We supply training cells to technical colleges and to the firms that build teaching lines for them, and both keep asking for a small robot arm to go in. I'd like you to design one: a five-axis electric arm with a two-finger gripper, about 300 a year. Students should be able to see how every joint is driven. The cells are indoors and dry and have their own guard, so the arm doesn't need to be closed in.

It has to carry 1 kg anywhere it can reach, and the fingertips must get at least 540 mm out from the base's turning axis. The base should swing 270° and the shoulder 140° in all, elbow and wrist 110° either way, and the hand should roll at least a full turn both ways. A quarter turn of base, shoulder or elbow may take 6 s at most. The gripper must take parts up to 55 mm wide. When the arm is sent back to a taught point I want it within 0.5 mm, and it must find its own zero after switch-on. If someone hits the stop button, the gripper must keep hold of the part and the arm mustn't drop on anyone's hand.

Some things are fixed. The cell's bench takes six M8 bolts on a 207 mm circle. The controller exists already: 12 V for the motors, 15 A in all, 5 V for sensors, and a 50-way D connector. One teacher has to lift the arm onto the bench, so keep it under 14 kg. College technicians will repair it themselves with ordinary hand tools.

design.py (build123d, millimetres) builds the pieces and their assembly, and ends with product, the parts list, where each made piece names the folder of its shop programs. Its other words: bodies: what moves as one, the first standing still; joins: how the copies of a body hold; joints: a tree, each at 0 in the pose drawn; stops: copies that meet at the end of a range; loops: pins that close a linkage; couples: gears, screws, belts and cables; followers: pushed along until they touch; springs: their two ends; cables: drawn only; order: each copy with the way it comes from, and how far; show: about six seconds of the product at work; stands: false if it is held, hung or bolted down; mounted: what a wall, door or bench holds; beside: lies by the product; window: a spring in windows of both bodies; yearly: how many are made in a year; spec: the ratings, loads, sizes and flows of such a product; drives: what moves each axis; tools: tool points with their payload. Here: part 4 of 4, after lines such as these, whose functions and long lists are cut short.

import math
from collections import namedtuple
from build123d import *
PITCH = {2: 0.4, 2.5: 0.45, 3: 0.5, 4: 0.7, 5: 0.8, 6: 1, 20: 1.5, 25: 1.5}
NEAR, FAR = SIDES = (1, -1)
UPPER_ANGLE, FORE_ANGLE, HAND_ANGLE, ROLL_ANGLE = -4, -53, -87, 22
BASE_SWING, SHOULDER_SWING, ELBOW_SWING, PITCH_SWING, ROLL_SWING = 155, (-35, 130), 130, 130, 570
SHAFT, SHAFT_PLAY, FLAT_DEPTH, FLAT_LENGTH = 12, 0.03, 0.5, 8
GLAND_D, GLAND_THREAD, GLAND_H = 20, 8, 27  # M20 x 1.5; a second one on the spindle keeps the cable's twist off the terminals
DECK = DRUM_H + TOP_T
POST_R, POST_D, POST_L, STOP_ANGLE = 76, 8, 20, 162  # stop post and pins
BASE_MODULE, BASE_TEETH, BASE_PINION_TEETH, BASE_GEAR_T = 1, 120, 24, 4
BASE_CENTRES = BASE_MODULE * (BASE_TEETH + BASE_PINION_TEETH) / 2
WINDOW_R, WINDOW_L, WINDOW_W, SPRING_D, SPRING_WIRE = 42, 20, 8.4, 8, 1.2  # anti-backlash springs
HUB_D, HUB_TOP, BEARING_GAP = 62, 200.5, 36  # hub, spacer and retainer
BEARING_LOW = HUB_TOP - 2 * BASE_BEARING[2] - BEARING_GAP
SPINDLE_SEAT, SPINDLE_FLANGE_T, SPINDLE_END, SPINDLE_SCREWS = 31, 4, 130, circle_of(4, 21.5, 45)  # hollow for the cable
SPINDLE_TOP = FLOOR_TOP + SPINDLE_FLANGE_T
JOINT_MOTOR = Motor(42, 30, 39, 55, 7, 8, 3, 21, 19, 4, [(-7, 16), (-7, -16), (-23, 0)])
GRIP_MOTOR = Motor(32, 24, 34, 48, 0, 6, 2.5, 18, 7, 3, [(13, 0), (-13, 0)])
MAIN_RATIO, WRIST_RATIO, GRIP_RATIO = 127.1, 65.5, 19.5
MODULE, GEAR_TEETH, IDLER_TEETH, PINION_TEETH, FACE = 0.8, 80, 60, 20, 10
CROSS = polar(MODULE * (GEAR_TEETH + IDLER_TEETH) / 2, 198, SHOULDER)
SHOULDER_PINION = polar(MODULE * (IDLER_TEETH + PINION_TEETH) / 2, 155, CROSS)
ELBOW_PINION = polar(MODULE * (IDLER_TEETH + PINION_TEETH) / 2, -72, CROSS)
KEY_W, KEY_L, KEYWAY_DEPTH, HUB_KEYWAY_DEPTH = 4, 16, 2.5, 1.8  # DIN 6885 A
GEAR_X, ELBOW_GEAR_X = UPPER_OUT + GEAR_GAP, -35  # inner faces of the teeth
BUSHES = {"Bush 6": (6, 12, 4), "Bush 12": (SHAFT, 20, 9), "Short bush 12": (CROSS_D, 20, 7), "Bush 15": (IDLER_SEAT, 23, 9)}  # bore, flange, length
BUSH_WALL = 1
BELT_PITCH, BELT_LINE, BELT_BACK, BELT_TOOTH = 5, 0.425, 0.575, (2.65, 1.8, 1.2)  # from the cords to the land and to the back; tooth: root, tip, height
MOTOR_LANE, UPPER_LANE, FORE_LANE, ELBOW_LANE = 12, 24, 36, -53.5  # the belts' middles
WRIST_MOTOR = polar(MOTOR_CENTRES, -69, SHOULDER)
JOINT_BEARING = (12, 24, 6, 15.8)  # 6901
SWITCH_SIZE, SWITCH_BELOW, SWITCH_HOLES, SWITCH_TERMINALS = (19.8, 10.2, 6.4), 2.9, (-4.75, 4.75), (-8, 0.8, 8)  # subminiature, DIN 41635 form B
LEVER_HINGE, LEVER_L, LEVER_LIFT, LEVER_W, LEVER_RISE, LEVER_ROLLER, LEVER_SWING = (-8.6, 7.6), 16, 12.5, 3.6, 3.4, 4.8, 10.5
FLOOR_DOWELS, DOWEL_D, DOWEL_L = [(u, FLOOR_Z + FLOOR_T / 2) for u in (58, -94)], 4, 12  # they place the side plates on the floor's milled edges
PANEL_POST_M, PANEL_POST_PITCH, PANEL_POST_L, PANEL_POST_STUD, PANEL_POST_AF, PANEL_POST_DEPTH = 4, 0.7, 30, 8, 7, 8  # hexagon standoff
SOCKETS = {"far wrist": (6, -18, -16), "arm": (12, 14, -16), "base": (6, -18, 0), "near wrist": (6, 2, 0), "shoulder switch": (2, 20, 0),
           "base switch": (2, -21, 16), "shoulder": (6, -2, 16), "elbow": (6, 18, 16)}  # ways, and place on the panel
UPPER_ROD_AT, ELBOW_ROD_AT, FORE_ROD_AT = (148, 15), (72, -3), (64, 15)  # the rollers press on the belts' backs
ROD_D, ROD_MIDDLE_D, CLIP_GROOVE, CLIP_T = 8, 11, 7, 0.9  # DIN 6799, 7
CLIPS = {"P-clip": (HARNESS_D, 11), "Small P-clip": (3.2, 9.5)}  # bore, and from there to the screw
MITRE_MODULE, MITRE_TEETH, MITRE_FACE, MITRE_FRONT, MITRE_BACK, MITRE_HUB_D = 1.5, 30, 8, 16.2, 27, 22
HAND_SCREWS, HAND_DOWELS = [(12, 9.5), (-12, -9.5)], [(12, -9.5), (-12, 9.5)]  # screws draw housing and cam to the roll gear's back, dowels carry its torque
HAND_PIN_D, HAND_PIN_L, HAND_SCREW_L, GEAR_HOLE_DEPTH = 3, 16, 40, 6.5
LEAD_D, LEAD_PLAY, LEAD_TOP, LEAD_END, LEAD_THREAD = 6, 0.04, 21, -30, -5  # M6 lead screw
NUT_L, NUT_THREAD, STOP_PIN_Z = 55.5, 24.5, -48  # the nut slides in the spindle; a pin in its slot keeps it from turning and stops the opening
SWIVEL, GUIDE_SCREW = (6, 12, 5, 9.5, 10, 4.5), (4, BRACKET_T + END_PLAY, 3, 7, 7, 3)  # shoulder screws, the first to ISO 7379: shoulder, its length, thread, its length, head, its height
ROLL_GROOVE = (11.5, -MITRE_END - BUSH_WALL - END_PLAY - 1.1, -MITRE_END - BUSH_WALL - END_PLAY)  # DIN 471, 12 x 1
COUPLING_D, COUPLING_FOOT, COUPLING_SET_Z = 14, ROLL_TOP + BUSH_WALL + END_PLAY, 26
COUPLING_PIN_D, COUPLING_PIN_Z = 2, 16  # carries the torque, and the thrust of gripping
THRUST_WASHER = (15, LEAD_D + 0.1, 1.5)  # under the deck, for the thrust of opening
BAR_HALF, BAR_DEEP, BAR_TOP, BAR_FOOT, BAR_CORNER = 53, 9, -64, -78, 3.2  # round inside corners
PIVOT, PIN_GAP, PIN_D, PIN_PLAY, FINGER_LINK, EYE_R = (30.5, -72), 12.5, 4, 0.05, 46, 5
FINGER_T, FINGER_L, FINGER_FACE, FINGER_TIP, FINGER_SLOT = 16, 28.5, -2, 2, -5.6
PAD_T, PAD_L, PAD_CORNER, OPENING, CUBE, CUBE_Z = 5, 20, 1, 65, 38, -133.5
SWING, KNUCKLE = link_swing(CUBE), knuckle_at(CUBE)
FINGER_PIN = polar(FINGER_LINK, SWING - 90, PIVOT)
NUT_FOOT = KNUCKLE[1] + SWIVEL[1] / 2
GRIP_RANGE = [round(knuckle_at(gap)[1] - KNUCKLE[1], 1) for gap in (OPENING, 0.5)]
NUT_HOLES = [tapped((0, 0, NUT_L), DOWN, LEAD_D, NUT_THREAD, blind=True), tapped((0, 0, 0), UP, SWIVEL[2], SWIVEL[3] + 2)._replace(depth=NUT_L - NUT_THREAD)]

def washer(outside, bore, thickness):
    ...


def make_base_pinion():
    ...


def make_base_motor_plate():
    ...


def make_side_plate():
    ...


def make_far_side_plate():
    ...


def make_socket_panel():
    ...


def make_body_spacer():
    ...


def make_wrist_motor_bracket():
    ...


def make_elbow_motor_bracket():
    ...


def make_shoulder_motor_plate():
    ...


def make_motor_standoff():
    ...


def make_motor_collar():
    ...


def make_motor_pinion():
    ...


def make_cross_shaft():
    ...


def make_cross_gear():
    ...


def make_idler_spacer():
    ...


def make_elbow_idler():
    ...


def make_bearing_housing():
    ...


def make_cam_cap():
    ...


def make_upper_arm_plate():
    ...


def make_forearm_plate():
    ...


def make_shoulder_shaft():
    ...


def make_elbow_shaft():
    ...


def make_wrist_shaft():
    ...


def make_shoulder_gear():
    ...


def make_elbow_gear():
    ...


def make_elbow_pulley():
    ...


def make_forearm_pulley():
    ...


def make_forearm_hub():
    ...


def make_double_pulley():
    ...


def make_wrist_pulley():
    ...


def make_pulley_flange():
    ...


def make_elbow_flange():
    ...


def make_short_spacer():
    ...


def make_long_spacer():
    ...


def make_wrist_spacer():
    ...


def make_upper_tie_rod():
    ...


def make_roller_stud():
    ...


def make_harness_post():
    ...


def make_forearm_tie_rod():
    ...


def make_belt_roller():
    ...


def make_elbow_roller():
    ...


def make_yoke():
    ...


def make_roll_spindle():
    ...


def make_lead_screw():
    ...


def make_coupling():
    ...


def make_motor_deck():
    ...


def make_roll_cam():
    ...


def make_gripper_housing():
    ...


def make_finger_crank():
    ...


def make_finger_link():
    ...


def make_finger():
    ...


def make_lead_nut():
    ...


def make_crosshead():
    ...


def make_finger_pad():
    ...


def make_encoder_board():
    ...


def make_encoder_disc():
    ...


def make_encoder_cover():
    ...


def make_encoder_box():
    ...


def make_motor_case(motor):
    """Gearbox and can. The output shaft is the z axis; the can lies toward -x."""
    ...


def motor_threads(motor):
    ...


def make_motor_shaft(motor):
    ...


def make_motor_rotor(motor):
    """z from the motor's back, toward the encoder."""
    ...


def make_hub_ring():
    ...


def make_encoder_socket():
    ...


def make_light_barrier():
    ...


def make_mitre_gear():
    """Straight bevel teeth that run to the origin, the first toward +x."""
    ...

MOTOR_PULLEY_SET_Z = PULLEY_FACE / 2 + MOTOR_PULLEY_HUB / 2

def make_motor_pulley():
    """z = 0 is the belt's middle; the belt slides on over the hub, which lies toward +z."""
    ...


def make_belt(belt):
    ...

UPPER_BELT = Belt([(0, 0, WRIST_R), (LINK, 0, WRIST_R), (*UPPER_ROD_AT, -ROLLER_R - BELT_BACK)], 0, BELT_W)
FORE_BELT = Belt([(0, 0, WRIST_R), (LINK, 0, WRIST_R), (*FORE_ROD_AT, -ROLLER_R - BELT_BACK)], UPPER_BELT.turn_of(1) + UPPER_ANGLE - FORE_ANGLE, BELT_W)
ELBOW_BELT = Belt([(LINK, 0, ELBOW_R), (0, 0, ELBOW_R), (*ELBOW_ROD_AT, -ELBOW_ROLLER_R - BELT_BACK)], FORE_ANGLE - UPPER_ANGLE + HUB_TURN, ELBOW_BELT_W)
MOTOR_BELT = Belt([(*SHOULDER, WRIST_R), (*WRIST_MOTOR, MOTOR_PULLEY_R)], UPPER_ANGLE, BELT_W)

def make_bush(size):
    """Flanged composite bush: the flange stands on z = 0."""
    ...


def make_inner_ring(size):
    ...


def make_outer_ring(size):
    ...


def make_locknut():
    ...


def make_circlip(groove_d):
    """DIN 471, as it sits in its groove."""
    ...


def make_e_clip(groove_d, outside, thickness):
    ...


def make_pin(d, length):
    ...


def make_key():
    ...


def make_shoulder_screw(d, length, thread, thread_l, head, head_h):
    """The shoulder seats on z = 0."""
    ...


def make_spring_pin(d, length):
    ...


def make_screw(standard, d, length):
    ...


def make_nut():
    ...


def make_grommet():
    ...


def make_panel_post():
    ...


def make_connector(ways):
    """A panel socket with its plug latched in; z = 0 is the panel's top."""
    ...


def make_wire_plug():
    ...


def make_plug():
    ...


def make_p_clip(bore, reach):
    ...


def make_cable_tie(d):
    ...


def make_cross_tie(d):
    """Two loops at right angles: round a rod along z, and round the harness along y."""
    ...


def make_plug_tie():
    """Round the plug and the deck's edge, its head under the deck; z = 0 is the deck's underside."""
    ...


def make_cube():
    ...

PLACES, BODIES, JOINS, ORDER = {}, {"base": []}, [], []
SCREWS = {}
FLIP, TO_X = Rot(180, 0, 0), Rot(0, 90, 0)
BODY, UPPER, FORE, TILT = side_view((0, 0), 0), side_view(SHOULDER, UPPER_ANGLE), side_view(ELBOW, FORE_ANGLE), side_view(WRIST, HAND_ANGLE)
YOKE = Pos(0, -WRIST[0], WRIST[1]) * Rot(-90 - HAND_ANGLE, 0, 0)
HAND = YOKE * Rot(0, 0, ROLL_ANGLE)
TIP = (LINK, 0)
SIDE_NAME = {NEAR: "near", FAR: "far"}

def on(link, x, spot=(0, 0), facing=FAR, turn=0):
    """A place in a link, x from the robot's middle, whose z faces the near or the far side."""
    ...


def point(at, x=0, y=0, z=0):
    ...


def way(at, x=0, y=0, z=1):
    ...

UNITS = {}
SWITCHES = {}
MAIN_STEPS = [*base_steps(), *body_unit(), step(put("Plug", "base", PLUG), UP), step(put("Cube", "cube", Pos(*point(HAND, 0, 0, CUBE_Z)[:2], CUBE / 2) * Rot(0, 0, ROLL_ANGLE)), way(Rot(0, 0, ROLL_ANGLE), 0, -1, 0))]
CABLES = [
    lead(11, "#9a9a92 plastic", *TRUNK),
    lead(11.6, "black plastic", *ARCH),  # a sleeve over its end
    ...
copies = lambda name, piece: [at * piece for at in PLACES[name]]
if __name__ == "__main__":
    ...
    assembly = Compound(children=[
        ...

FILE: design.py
        *copies("Encoder board", make_encoder_board()),  # Encoder board
        *copies("Encoder socket", make_encoder_socket()),  # Encoder socket
        *copies("Light barrier", make_light_barrier()),  # Light barrier
        *copies("Encoder disc", make_encoder_disc()),  # Encoder disc
        *copies("Hub ring", make_hub_ring()),  # Hub ring
        *copies("Encoder cover", make_encoder_cover()),  # Encoder cover
        *copies("Base pinion", make_base_pinion()),  # Base pinion
        *copies("Base motor plate", make_base_motor_plate()),  # Base motor plate
        *copies("Pin 4x12", make_pin(DOWEL_D, DOWEL_L)),  # Pin 4x12
        *copies("Panel post", make_panel_post()),  # Panel post
        *copies("Socket panel", make_socket_panel()),  # Socket panel
        *copies("Connector 2", make_connector(2)),  # Connector 2
        *copies("Connector 6", make_connector(6)),  # Connector 6
        *copies("Connector 12", make_connector(12)),  # Connector 12
        *copies("Wrist motor", make_motor_case(JOINT_MOTOR)),  # Wrist motor
        *copies("Wrist motor shaft", make_motor_shaft(JOINT_MOTOR)),  # Wrist motor shaft
        *copies("Wrist motor rotor", make_motor_rotor(JOINT_MOTOR)),  # Wrist motor rotor
        *copies("Wrist motor bracket", make_wrist_motor_bracket()),  # Wrist motor bracket
        *copies("Motor pulley", make_motor_pulley()),  # Motor pulley
        *copies("Guide screw", make_shoulder_screw(*GUIDE_SCREW)),  # Guide screw
        *copies("Elbow motor bracket", make_elbow_motor_bracket()),  # Elbow motor bracket
        *copies("Motor pinion", make_motor_pinion()),  # Motor pinion
        *copies("Side plate", make_side_plate()),  # Side plate
        *copies("Far side plate", make_far_side_plate()),  # Far side plate
        *copies("Bearing housing", make_bearing_housing()),  # Bearing housing
        *copies("Joint bearing outer ring", make_outer_ring(JOINT_BEARING)),  # Joint bearing outer ring
        *copies("Joint bearing inner ring", make_inner_ring(JOINT_BEARING)),  # Joint bearing inner ring
        *copies("Short bush 12", make_bush(BUSHES["Short bush 12"])),  # Short bush 12
        *copies("Cross shaft", make_cross_shaft()),  # Cross shaft
        *copies("Elbow idler", make_elbow_idler()),  # Elbow idler
        *copies("Bush 15", make_bush(BUSHES["Bush 15"])),  # Bush 15
        *copies("Idler spacer", make_idler_spacer()),  # Idler spacer
        *copies("Key", make_key()),  # Key
        *copies("Cross gear", make_cross_gear()),  # Cross gear
        *copies("Coupling pin", make_spring_pin(COUPLING_PIN_D, COUPLING_D)),  # Coupling pin
        *copies("Body spacer", make_body_spacer()),  # Body spacer
        *copies("Grommet", make_grommet()),  # Grommet
        *copies("Locknut", make_locknut()),  # Locknut
        *copies("Motor collar", make_motor_collar()),  # Motor collar
        *copies("Upper arm plate", make_upper_arm_plate()),  # Upper arm plate
        *copies("Shoulder gear", make_shoulder_gear()),  # Shoulder gear
        *copies("P-clip", make_p_clip(*CLIPS["P-clip"])),  # P-clip
        *copies("Small P-clip", make_p_clip(*CLIPS["Small P-clip"])),  # Small P-clip
        *copies("Nut M4", make_nut()),  # Nut M4
        *copies("Elbow gear", make_elbow_gear()),  # Elbow gear
        *copies("Elbow pulley", make_elbow_pulley()),  # Elbow pulley
        *copies("Bush 12", make_bush(BUSHES["Bush 12"])),  # Bush 12
        *copies("Elbow flange", make_elbow_flange()),  # Elbow flange
        *copies("Upper tie rod", make_upper_tie_rod()),  # Upper tie rod
        *copies("Belt roller", make_belt_roller()),  # Belt roller
        *copies("E-clip 7", make_e_clip(CLIP_GROOVE, 14, CLIP_T)),  # E-clip 7
        *copies("Roller stud", make_roller_stud()),  # Roller stud
        *copies("Harness post", make_harness_post()),  # Harness post
        *copies("Elbow roller", make_elbow_roller()),  # Elbow roller
        *copies("Double pulley", make_double_pulley()),  # Double pulley
        *copies("Pulley flange", make_pulley_flange()),  # Pulley flange
        *copies("Shoulder shaft", make_shoulder_shaft()),  # Shoulder shaft
        *copies("Short spacer", make_short_spacer()),  # Short spacer
        *copies("Long spacer", make_long_spacer()),  # Long spacer
        *copies("Elbow shaft", make_elbow_shaft()),  # Elbow shaft
        *copies("Forearm hub", make_forearm_hub()),  # Forearm hub
        *copies("Forearm pulley", make_forearm_pulley()),  # Forearm pulley
        *copies("Roll spindle", make_roll_spindle()),  # Roll spindle
        *copies("Bush 6", make_bush(BUSHES["Bush 6"])),  # Bush 6
        *copies("Mitre gear", make_mitre_gear()),  # Mitre gear
        *copies("Lead screw", make_lead_screw()),  # Lead screw
        *copies("Thrust washer", washer(*THRUST_WASHER)),  # Thrust washer
        *copies("Circlip 12", make_circlip(ROLL_GROOVE[0])),  # Circlip 12
        *copies("Gripper motor", make_motor_case(GRIP_MOTOR)),  # Gripper motor
        *copies("Gripper motor shaft", make_motor_shaft(GRIP_MOTOR)),  # Gripper motor shaft
        *copies("Gripper motor rotor", make_motor_rotor(GRIP_MOTOR)),  # Gripper motor rotor
        *copies("Encoder box", make_encoder_box()),  # Encoder box
        *copies("Motor deck", make_motor_deck()),  # Motor deck
        *copies("Wire plug", make_wire_plug()),  # Wire plug
        *copies("Gripper housing", make_gripper_housing()),  # Gripper housing
        *copies("Roll cam", make_roll_cam()),  # Roll cam
        *copies("Pin 3x16", make_pin(HAND_PIN_D, HAND_PIN_L)),  # Pin 3x16
        *copies("Cable tie", make_cable_tie(GRIP_MOTOR.can_d)),  # Cable tie
        *copies("Rod tie", make_cross_tie(ROD_MIDDLE_D)),  # Rod tie
        *copies("Plug tie", make_plug_tie()),  # Plug tie
        *copies("Post tie", make_cable_tie(ROD_D)),  # Post tie
        *copies("Wire tie", make_cross_tie(ROD_D)),  # Wire tie
        *copies("Yoke", make_yoke()),  # Yoke
        *copies("Wrist shaft", make_wrist_shaft()),  # Wrist shaft
        *copies("Coupling", make_coupling()),  # Coupling
        *copies("Lead nut", make_lead_nut()),  # Lead nut
        *copies("Pin 3x12", make_pin(HAND_PIN_D, SHAFT)),  # Pin 3x12
        *copies("Crosshead", make_crosshead()),  # Crosshead
        *copies("Swivel screw", make_shoulder_screw(*SWIVEL)),  # Swivel screw
        *copies("Finger crank", make_finger_crank()),  # Finger crank
        *copies("Finger link", make_finger_link()),  # Finger link
        *copies("Finger", make_finger()),  # Finger
        *copies("Finger pad", make_finger_pad()),  # Finger pad
        *copies("Pin 4x18", make_pin(PIN_D, 2 * BAR_DEEP)),  # Pin 4x18
        *copies("Pin 4x16", make_pin(PIN_D, FINGER_T)),  # Pin 4x16
        *copies("Wrist pulley", make_wrist_pulley()),  # Wrist pulley
        *copies("Wrist spacer", make_wrist_spacer()),  # Wrist spacer
        *copies("Forearm plate", make_forearm_plate()),  # Forearm plate
        *copies("Forearm tie rod", make_forearm_tie_rod()),  # Forearm tie rod
        *copies("Forearm belt", make_belt(FORE_BELT)),  # Forearm belt
        *copies("Cam cap", make_cam_cap()),  # Cam cap
        *copies("Upper belt", make_belt(UPPER_BELT)),  # Upper belt
        *copies("Elbow belt", make_belt(ELBOW_BELT)),  # Elbow belt
        *copies("Motor belt", make_belt(MOTOR_BELT)),  # Motor belt
        *copies("Shoulder motor plate", make_shoulder_motor_plate()),  # Shoulder motor plate
        *copies("Motor standoff", make_motor_standoff()),  # Motor standoff
        *copies("Plug", make_plug()),  # Plug
        *copies("Cube", make_cube()),  # Cube
        *copies("Countersunk screw M3x8", make_screw("ISO10642", 3, 8)),  # Countersunk screw M3x8
        *copies("Countersunk screw M4x10", make_screw("ISO10642", 4, 10)),  # Countersunk screw M4x10
        *copies("Countersunk screw M4x20", make_screw("ISO10642", 4, 20)),  # Countersunk screw M4x20
        *copies("Countersunk screw M5x20", make_screw("ISO10642", 5, 20)),  # Countersunk screw M5x20
        *copies("Set screw M3x4", make_screw("ISO4026", 3, 4)),  # Set screw M3x4
        *copies("Set screw M3x6", make_screw("ISO4026", 3, 6)),  # Set screw M3x6
        *copies("Set screw M4x6", make_screw("ISO4026", 4, 6)),  # Set screw M4x6
        *copies("Set screw M5x16", make_screw("ISO4026", 5, 16)),  # Set screw M5x16
        *copies("Cap screw M3x10", make_screw("ISO4762", 3, 10)),  # Cap screw M3x10
        *copies("Cap screw M3x40", make_screw("ISO4762", 3, HAND_SCREW_L)),  # Cap screw M3x40
        *copies("Cap screw M4x6", make_screw("ISO4762", 4, 6)),  # Cap screw M4x6
        *copies("Cap screw M4x10", make_screw("ISO4762", 4, 10)),  # Cap screw M4x10
        *copies("Cap screw M5x12", make_screw("ISO4762", 5, 12)),  # Cap screw M5x12
        *copies("Pan screw M2x10", make_screw("ISO7045", 2, 10)),  # Pan screw M2x10
        *copies("Pan screw M2.5x20", make_screw("ISO7045", 2.5, 20)),  # Pan screw M2.5x20
        *copies("Button screw M3x4", make_screw("ISO7380", 3, 4)),  # Button screw M3x4
        *copies("Button screw M3x8", make_screw("ISO7380", 3, 8)),  # Button screw M3x8
        *copies("Button screw M4x6", make_screw("ISO7380", 4, 6)),  # Button screw M4x6
        *copies("Button screw M4x8", make_screw("ISO7380", 4, 8)),  # Button screw M4x8
        *copies("Button screw M4x10", make_screw("ISO7380", 4, 10)),  # Button screw M4x10
        *copies("Button screw M4x12", make_screw("ISO7380", 4, 12)),  # Button screw M4x12
        *copies("Button screw M4x16", make_screw("ISO7380", 4, 16)),  # Button screw M4x16
        *copies("Button screw M4x20", make_screw("ISO7380", 4, 20)),  # Button screw M4x20
        *copies("Button screw M5x12", make_screw("ISO7380", 5, 12)),  # Button screw M5x12
    ])

# ---------------------------------------------------------------- the product
ALUMINIUM, HARD_ALUMINIUM, FREE_STEEL, GEAR_STEEL, SHEET_STEEL = "aluminium 6061-T6", "aluminium 7075-T6", "free-cutting steel 11SMnPb30", "steel C45", "steel DC01"
ORANGE, BLACK, ANODISED = "#ee6a10 paint", "black paint", "black anodised"
MADE = [
    (ALUMINIUM, ORANGE, ["Floor", "Side plate", "Far side plate", "Upper arm plate", "Forearm plate"]),
    ("aluminium A356", BLACK, ["Base drum"]),
    (ALUMINIUM, ANODISED, ["Top plate", "Bearing housing", "Base motor plate", "Shoulder motor plate", "Socket panel", "Yoke", "Motor deck", "Roll cam", "Gripper housing", "Finger crank", "Finger link", "Finger"]),
    (ALUMINIUM, "aluminium", ["Base hub", "Bearing spacer", "Inner spacer", "Body spacer", "Motor standoff", "Motor collar", "Elbow pulley", "Forearm pulley", "Forearm hub", "Double pulley", "Wrist pulley", "Pulley flange",
                              "Elbow flange", "Short spacer", "Long spacer", "Wrist spacer", "Idler spacer", "Upper tie rod", "Forearm tie rod", "Harness post", "Coupling"]),
    (HARD_ALUMINIUM, "aluminium", ["Base gear", "Scissor gear", "Shoulder gear", "Elbow gear"]),
    ("case-hardening steel 16MnCr5", "blackened steel", ["Base pinion", "Motor pinion"]),
    (GEAR_STEEL, "blackened steel", ["Cross gear", "Elbow idler"]),
    (GEAR_STEEL, "steel", ["Spindle", "Cross shaft", "Shoulder shaft", "Elbow shaft", "Wrist shaft", "Roll spindle"]),
    (FREE_STEEL, "steel", ["Lead screw", "Roller stud"]),
    ("structural steel S355", BLACK, ["Wrist motor bracket", "Elbow motor bracket"]),
    (SHEET_STEEL, "blackened steel", ["Gear retainer"]),
    ("spring steel", "steel", ["Scissor spring"]),
    ("brass C360", "brass", ["Lead nut", "Crosshead"]),
    ("acetal (POM)", "black plastic", ["Belt roller", "Elbow roller", "Encoder disc"]),
    ("ABS", "#202024 plastic", ["Cam cap", "Encoder cover"]),
    ("PA12", "black plastic", ["Encoder box"]),
    ("rubber NBR", "black rubber", ["Finger pad"]),
    ("FR4", "green plastic", ["Encoder board"]),
]
PIECES = {name: {"folder": name.lower().replace(" ", "_"), "material": material, "finish": finish} for material, finish, names in MADE for name in names}


def buy(names, what, **more):
    for name in [names] if isinstance(names, str) else names:
        PIECES[name] = {"bought": what, **more}


def thread(male, d, start, finish):
    return {"male": male, "d": d, "pitch": PITCH[d], "from": list(start), "to": list(finish)}


# Set screws, and the screws in hubs, tie rods, motors and the swivel, go in with medium threadlocker. Those in the ABS caps have a nylon patch instead.
for name, (standard, d, length) in SCREWS.items():
    buy(name, f"{standard} M{d}x{length}", finish="blackened steel")
for name, size, ratio, rating, grams in (("Main motor", JOINT_MOTOR, MAIN_RATIO, "12 V 6 A, 0.106 N m stall", (278, 12, 90)), ("Wrist motor", JOINT_MOTOR, WRIST_RATIO, "12 V 6 A, 0.106 N m stall", (268, 12, 90)),
                                         ("Gripper motor", GRIP_MOTOR, GRIP_RATIO, "12 V 2.5 A, 0.05 N m stall", (139, 6, 45))):
    what = f"brushed DC motor with spur gearbox {ratio}:1, {rating}, rear shaft"
    buy(name, what, finish="brass", material="steel", grams=grams[0], threads=motor_threads(size))
    buy(f"{name} shaft", what, finish="steel", material="steel", grams=grams[1])
    buy(f"{name} rotor", what, finish="steel", material="steel", grams=grams[2])
for name, belt, sold in (("Upper belt", UPPER_BELT, ", in matched pairs"), ("Forearm belt", FORE_BELT, ", in matched pairs"), ("Elbow belt", ELBOW_BELT, ""), ("Motor belt", MOTOR_BELT, "")):
    buy(name, f"timing belt T5, {belt.width} wide, endless, {belt.teeth * BELT_PITCH} long, {belt.teeth} teeth, polyurethane with steel cords{sold}", finish="#2a2a2c rubber", material="rubber", flexible=True)
for name, (bore, flange, length) in BUSHES.items():
    buy(name, f"flanged composite bush {bore} x {bore + 2 * BUSH_WALL} x {length}, flange {flange}", finish="steel", material="steel")
for d, length in ((POST_D, POST_L), (PIN_D, 2 * BAR_DEEP), (PIN_D, FINGER_T), (DOWEL_D, DOWEL_L), (HAND_PIN_D, HAND_PIN_L), (HAND_PIN_D, SHAFT)):
    buy(f"Pin {d}x{length}", f"ISO2338 {d}x{length}")
for name, (d, length, size, depth, *_) in (("Swivel screw", SWIVEL), ("Guide screw", GUIDE_SCREW)):
    buy(name, f"shoulder screw {d} x {length:.0f}, thread M{size}, ground shoulder", finish="blackened steel", material="steel", threads=[thread(True, size, (0, 0, 0), (0, 0, -depth))])
for ways in {socket[0] for socket in SOCKETS.values()}:
    buy(f"Connector {ways}", f"Micro-Fit 3.0 panel socket with its keyed, latching plug, {ways} ways, 5 A a contact", finish="black plastic", material="PA6")
for name, finish, material in (("Home switch", "black plastic", "PBT-GF30"), ("Home switch lever", "steel", "stainless steel 304"), ("Home switch terminals", "brass", "brass C260")):
    buy(name, "subminiature microswitch with lever, roller, 20 x 10, 5 A, solder", finish=finish, material=material)
buy(["Base bearing outer ring", "Base bearing inner ring"], "BEARING 6005")
buy(["Joint bearing outer ring", "Joint bearing inner ring"], "BEARING 6901")
buy("Locknut", "bearing locknut KM5, M25 x 1.5, self-locking", finish="steel", material="steel", threads=[thread(False, 25, (0, 0, 0), (0, 0, -7))])
# A gear maker cuts the mitre gears with this hub and bore to order; the shop has no bevel gear machine.
buy("Mitre gear", "mitre gear, module 1.5, 30 teeth, hard-anodised aluminium, hub 22, bore 14, two M3 and two dowel holes in its back", finish=ANODISED, material=HARD_ALUMINIUM,
    threads=[thread(False, 3, (x, -y, MITRE_BACK), (x, -y, MITRE_BACK - GEAR_HOLE_DEPTH)) for x, y in HAND_SCREWS])
buy("Motor pulley", "timing pulley T5, 12 teeth, 10 mm belt, one flange, bore 8", finish="blackened steel", material="steel", threads=[thread(False, 3, (7.5, 0, MOTOR_PULLEY_SET_Z), (4, 0, MOTOR_PULLEY_SET_Z))])
buy("Key", f"parallel key DIN6885 A {KEY_W} x {KEY_W} x {KEY_L}, steel C45", finish="steel", material="steel")
buy("Thrust washer", "composite thrust washer 6 x 15 x 1.5", finish="steel", material="steel")
buy("Panel post", f"male-female hexagon standoff M4 x {PANEL_POST_L} + {PANEL_POST_STUD}, {PANEL_POST_AF} across flats, brass", finish="brass", material="brass", grams=10.82,
    threads=[thread(True, PANEL_POST_M, (0, 0, -1.5 * PANEL_POST_PITCH), (0, 0, -PANEL_POST_STUD)), thread(False, PANEL_POST_M, (0, 0, PANEL_POST_L), (0, 0, PANEL_POST_L - PANEL_POST_DEPTH))])
buy("Circlip 12", "shaft circlip DIN 471 12 x 1, groove 11.5 x 1.1", finish="blackened steel", material="spring steel", flexible=True)
buy("E-clip 7", "DIN6799 7")
buy("Nut M4", "ISO4032 M4")
buy("Coupling pin", "slotted spring pin ISO 8752 2 x 14, heavy duty, 2.82 kN", finish="blackened steel", material="spring steel", flexible=True)
buy("Hub ring", "compression ring, a slit spring clip for a 7 mm plastic hub, 3 wide", finish="blackened steel", material="spring steel", flexible=True)
buy("Encoder socket", "JST GH socket, 4 ways, side entry, with its plug", finish="white plastic", material="PA6")
buy("Light barrier", "dual-channel slotted light barrier TCUT1300X01, 3 mm gap", finish="black plastic", material="PA6")
buy("Wire plug", "JST SM in-line socket with its keyed plug, 2 ways", finish="white plastic", material="PA6")
buy("Cable gland", "cable gland M20 x 1.5, cable 7 to 13 mm, nylon, black", finish="black plastic", material="PA6", threads=[thread(True, GLAND_D, (0, 0, 0), (0, 0, -GLAND_THREAD))])
buy("Grommet", "rubber grommet for a 6 mm hole, 6 x 4, 4 mm panel", finish="black rubber", material="rubber")
buy("Plug", "D-sub plug DD-50 with hood, 7.5 A a pin", finish="grey plastic", material="ABS", grams=60)
for name, (bore, _) in CLIPS.items():
    buy(name, f"nylon P-clip {bore} mm, 10 wide, M4, black", finish="black plastic", material="PA6")
buy("Cable tie", "cable tie 3.6 x 140, nylon, 180 N", finish="white plastic", material="PA6", flexible=True)
buy("Plug tie", "cable tie 2.5 x 100, nylon, 80 N", finish="white plastic", material="PA6", flexible=True)
buy(["Rod tie", "Wire tie"], "cable tie 3.6 x 140, nylon, 180 N, laid crosswise", finish="black plastic", material="PA6", flexible=True)
buy("Post tie", "cable tie 3.6 x 100, nylon, 180 N", finish="black plastic", material="PA6", flexible=True)
buy("Cube", "practice cube, 38 mm", finish="#f07a14 plastic", material="ABS", grams=25, prop=True)
PIECES["Spindle"]["threads"] = [thread(True, 25, (0, 0, SPINDLE_END), (0, 0, BEARING_LOW)), thread(False, GLAND_D, (0, 0, SPINDLE_TOP), (0, 0, SPINDLE_TOP - GLAND_THREAD - 3))]
PIECES["Lead screw"]["threads"] = [thread(True, LEAD_D, (0, 0, LEAD_END), (0, 0, LEAD_THREAD))]
PIECES["Lead nut"]["threads"] = [thread(False, LEAD_D, (0, 0, NUT_L), (0, 0, NUT_L - NUT_THREAD)), thread(False, SWIVEL[2], (0, 0, 0), (0, 0, NUT_HOLES[1].thread))]


def hinge(moves, carrier, at, name=None, **more):
    return {"name": name or moves, "type": "hinge", "on": carrier, "moves": moves, "at": point(at), "axis": way(at), **more}


def swing(limit, pose):
    return [-limit - pose, limit - pose]


def couple(follows, drive, wheels, **more):
    return {"follows": follows, "drive": drive, "between": [copy_of(piece, body) for piece, body in wheels], **more}


def copy_of(piece, body):
    return next(name for name in BODIES[body] if name.rsplit("-", 1)[0] == piece)


def geared(follows, drive, own, other, ratio):
    return couple(follows, drive, [own, other], ratio=ratio)


JOINTS = [
    hinge("body", "base", Pos(0, 0, HUB_TOP), "base", range=swing(BASE_SWING, 0)),
    hinge("upper arm", "body", UPPER, "shoulder", range=[limit - UPPER_ANGLE for limit in SHOULDER_SWING]),
    hinge("forearm", "upper arm", FORE, "elbow", range=swing(ELBOW_SWING, FORE_ANGLE - UPPER_ANGLE)),
    hinge("yoke", "forearm", TILT, "pitch", range=swing(PITCH_SWING, HAND_ANGLE - FORE_ANGLE)),
    hinge("hand", "yoke", YOKE, "roll", range=swing(ROLL_SWING, ROLL_ANGLE)),
    {"name": "grip", "type": "slide", "on": "yoke", "moves": "nut", "at": point(YOKE, 0, 0, NUT_FOOT), "axis": way(YOKE), "range": GRIP_RANGE},
    {"name": "crosshead", "type": "slide", "on": "hand", "moves": "crosshead", "at": point(HAND, 0, 0, KNUCKLE[1]), "axis": way(HAND)},
    {"name": "cube", "type": "slide", "on": "hand", "moves": "cube", "at": point(HAND, 0, 0, CUBE_Z), "axis": way(Rot(0, 0, ROLL_ANGLE), 0, -1, 0), "range": [0, CUBE + 7], "loose": True},  # the work, held by the pads' friction
    hinge("scissor", "base", Pos(0, 0, HUB_TOP), range=[-0.5, 0.5]),  # the pinion's teeth stop it within their backlash, about 0.1 degree
    hinge("lead screw", "yoke", YOKE), hinge("base pinion", "body", Pos(0, BASE_CENTRES, DECK)),
    *[hinge(name, "body", on(BODY, x, spot)) for name, x, spot in (("cross shaft", 0, CROSS), ("elbow idler", ELBOW_GEAR_X, CROSS), ("shoulder pinion", GEAR_X, SHOULDER_PINION), ("elbow pinion", ELBOW_GEAR_X, ELBOW_PINION))],
    hinge("elbow spacer", "forearm", FORE),  # it is free on its shaft, so the harness does not rub on it
    hinge("elbow wheel", "body", on(UPPER, ELBOW_LANE)), hinge("elbow roller", "upper arm", on(UPPER, ELBOW_LANE, ELBOW_ROD_AT)),
    *[hinge(f"{name} rotor", unit["body"], unit["back"] * FLIP) for name, unit in UNITS.items() if "rotor" in unit],
    *[hinge(f"{name} switch", unit["body"], unit["at"] * Pos(*LEVER_HINGE, SWITCH_SIZE[2] / 2) * FLIP, range=[0, LEVER_SWING]) for name, unit in SWITCHES.items()],
]
LOOPS = [{"between": ["nut", "crosshead"], "at": point(HAND, 0, 0, KNUCKLE[1]), "axis": way(HAND)}]

COUPLES = [
    geared("base pinion", "base", ("Base pinion", "base pinion"), ("Base gear", "base"), BASE_TEETH / BASE_PINION_TEETH),
    {"follows": "cross shaft", "drive": "shoulder", "between": ["Cross gear-2", "Shoulder gear-1"], "ratio": -GEAR_TEETH / IDLER_TEETH},
    {"follows": "shoulder pinion", "drive": "cross shaft", "between": [UNITS["shoulder"]["pinion"], "Cross gear-2"], "ratio": -IDLER_TEETH / PINION_TEETH},
    couple("elbow wheel", "elbow", [("Elbow pulley", "elbow wheel"), ("Forearm pulley", "forearm")], belt="Elbow belt-1"),
    geared("elbow idler", "elbow wheel", ("Elbow idler", "elbow idler"), ("Elbow gear", "elbow wheel"), -GEAR_TEETH / IDLER_TEETH),
    geared("elbow pinion", "elbow idler", ("Motor pinion", "elbow pinion"), ("Elbow idler", "elbow idler"), -IDLER_TEETH / PINION_TEETH),
    geared("lead screw", "grip", ("Lead screw", "lead screw"), ("Lead nut", "nut"), -360 / PITCH[LEAD_D]),
]
for side, name in SIDE_NAME.items():
    plane = UNITS[f"{name} finger"]
    JOINTS += [
        hinge(f"{name} side gear", "yoke", on(FORE, side * MITRE_BACK, TIP)), hinge(f"{name} elbow pulley", "forearm", on(FORE, side * FORE_LANE)), hinge(f"{name} shoulder pulley", "upper arm", on(UPPER, side * UPPER_LANE)),
        hinge(f"{name} wrist pulley", "body", on(BODY, side * MOTOR_LANE, WRIST_MOTOR)), hinge(f"{name} upper roller", "upper arm", on(UPPER, side * UPPER_LANE, UPPER_ROD_AT)),
        hinge(f"{name} forearm roller", "forearm", on(FORE, side * FORE_LANE, FORE_ROD_AT)),
        hinge(f"{name} crank", "hand", plane * Pos(*PIVOT)), hinge(f"{name} link", "hand", plane * Pos(PIVOT[0] + PIN_GAP, PIVOT[1])), hinge(f"{name} finger", f"{name} crank", plane * Pos(*FINGER_PIN)),
    ]
    LOOPS += [{"between": [f"{name} link", f"{name} finger"], "at": point(plane, FINGER_PIN[0] + PIN_GAP, FINGER_PIN[1]), "axis": way(plane)},
              {"between": ["crosshead", f"{name} crank"], "type": "slot", "at": point(plane, *KNUCKLE), "axis": way(plane), "along": way(plane, 1, 0, 0)}]
    number = SIDES.index(side) + 1
    side_gear_pulley, elbow_pulley, shoulder_pulley = ("Wrist pulley", f"{name} side gear"), ("Double pulley", f"{name} elbow pulley"), ("Double pulley", f"{name} shoulder pulley")
    COUPLES += [
        geared(f"{name} side gear", "roll", ("Mitre gear", f"{name} side gear"), ("Mitre gear", "hand"), -side),
        couple(f"{name} elbow pulley", f"{name} side gear", [elbow_pulley, side_gear_pulley], belt=f"Forearm belt-{number}"),
        couple(f"{name} shoulder pulley", f"{name} elbow pulley", [shoulder_pulley, elbow_pulley], belt=f"Upper belt-{number}"),
        couple(f"{name} wrist pulley", f"{name} shoulder pulley", [("Motor pulley", f"{name} wrist pulley"), shoulder_pulley], belt=f"Motor belt-{number}"),
    ]
for name, output, ratio in (("base", "base pinion", -MAIN_RATIO), ("shoulder", "shoulder pinion", -MAIN_RATIO), ("elbow", "elbow pinion", MAIN_RATIO), ("near wrist", "near wrist pulley", WRIST_RATIO),
                            ("far wrist", "far wrist pulley", -WRIST_RATIO), ("grip", "lead screw", -GRIP_RATIO)):
    COUPLES.append({"follows": f"{name} rotor", "drive": output, "ratio": ratio, "between": [UNITS[name]["rotor"], UNITS[name]["shaft"]], "unit": True})


def drive(joint, motor, rated, peak, speed, **more):
    return {"joint": joint, "by": [UNITS[motor]["case"], UNITS[motor]["rotor"]], "rated": rated, "peak": peak, "speed": speed, "brake": False, **more}


HOME_CAMS = {"base": "Pin 8x20-1", "shoulder": copy_of("Cam cap", "upper arm"), "elbow": copy_of("Cam cap", "forearm"), "pitch": copy_of("Cam cap", "yoke"), "roll": "Roll cam-1"}
SPRING_SEATS = [(WINDOW_R * side, WINDOW_L / 2 * side, (DECK + HUB_TOP) / 2) for side in SIDES]

product = {
    "name": "Scorbot-ER 4u five-axis teaching arm",
    "yearly": 300,
    "pieces": PIECES,
    "bodies": BODIES,
    "joins": JOINS,
    "joints": JOINTS,
    "stops": [{"joint": "grip", "at": GRIP_RANGE[0], "between": ["Lead nut-1", "Pin 3x12-1"]}],
    "loops": LOOPS,
    "couples": COUPLES,
    "followers": [{"joint": f"{name} switch", "between": [unit["lever"], HOME_CAMS[name]], "toward": -1} for name, unit in SWITCHES.items()],
    "springs": [{"copy": f"Scissor spring-{k + 1}", "from": ["base", [x, y, z]], "to": ["scissor", [x, -y, z]], "window": True} for k, (x, y, z) in enumerate(SPRING_SEATS)],
    # The main motors give 0.0177 N m an ampere, their gearboxes pass 73%, and the open stages 90 to 95%. Amperes, rated and peak:
    # base 2.1 and 3, shoulder 2.1 and 4, elbow 1.5 and 2.1, each wrist motor 1 and 1.5, gripper 1 and 1.5. The belts' teeth set the limits of elbow and wrist.
    # Pitch and roll are what both wrist motors give together. The gripper's figures are newtons at the nut; 440 there are 100 at each pad.
    "drives": [
        drive("base", "base", 16, 23, 20), drive("shoulder", "shoulder", 12.7, 24, 26), drive("elbow", "elbow", 8.8, 12, 26, **{"with": "shoulder"}),
        drive("pitch", "near wrist", 3, 4.5, 83, **{"with": "roll"}), drive("roll", "far wrist", 3, 4.5, 106, **{"with": "pitch"}), drive("grip", "grip", 290, 440, 4),
    ],
    "tools": [{"on": "Gripper housing-1", "at": point(HAND, 0, 0, CUBE_Z), "payload_kg": 1}],
    # One rail of 12 V, 15 A, from the controller through the DD-50 plug and the trunk cable to the panel's sockets; the controller holds its fuse, and its stop button cuts it.
    #   Base, shoulder, elbow and two wrist motors: one PWM bridge each in the controller, limited to the peak above; two cores of 0.75 mm2 from a 6-way plug to the socket on the can.
    #   Gripper motor: a PWM bridge limited to 1.5 A, off once it stalls on the work or on the stop pin, as the screw locks itself; two cores of 0.5 mm2 from the arm's 12-way plug.
    #   There are no brakes and no fan: with the rail cut the bridges short the motors, and a stretched arm sinks slowly.
    # One rail of 5 V, 0.5 A, through the same plug.
    #   Six encoders, 20 mA each: four cores (5 V, ground, A, B) in their motor's plug to the socket on each board, whose Schmitt triggers drive the controller's counters.
    #   Five home switches, bought with their two wires soldered on: from a 5 V input with its pull-up to ground. Base and shoulder have 2-way plugs; the others run in the arm's harness.
    "cables": CABLES,
    # The belts are endless: each is looped over its pulleys while these are loose, and goes onto the shafts with them before a roller or a near plate is there
    "order": ORDER + MAIN_STEPS,
    "show": [
        {"move": {"shoulder": 40, "elbow": -15, "pitch": -25}, "seconds": 1.2},
        {"move": {"base": 60, "shoulder": 55, "elbow": 10, "pitch": 20, "roll": 180}, "seconds": 1.6},
        {"move": {"base": -100, "shoulder": 30, "elbow": -10, "pitch": -20, "roll": -90}, "seconds": 2},
        {"move": {"base": 0, "shoulder": 0, "elbow": 0, "pitch": 0, "roll": 0}, "seconds": 1.6},
        {"move": {"grip": -5}, "seconds": 0.6},
    ],
    "spec": {"grams": 12200, "volts": 12, "mates": [["Base drum-1", "PCD 207"]]},
    "stands": False,
    "mounted": ["Base drum-1"],
    "beside": ["Plug-1"],
}
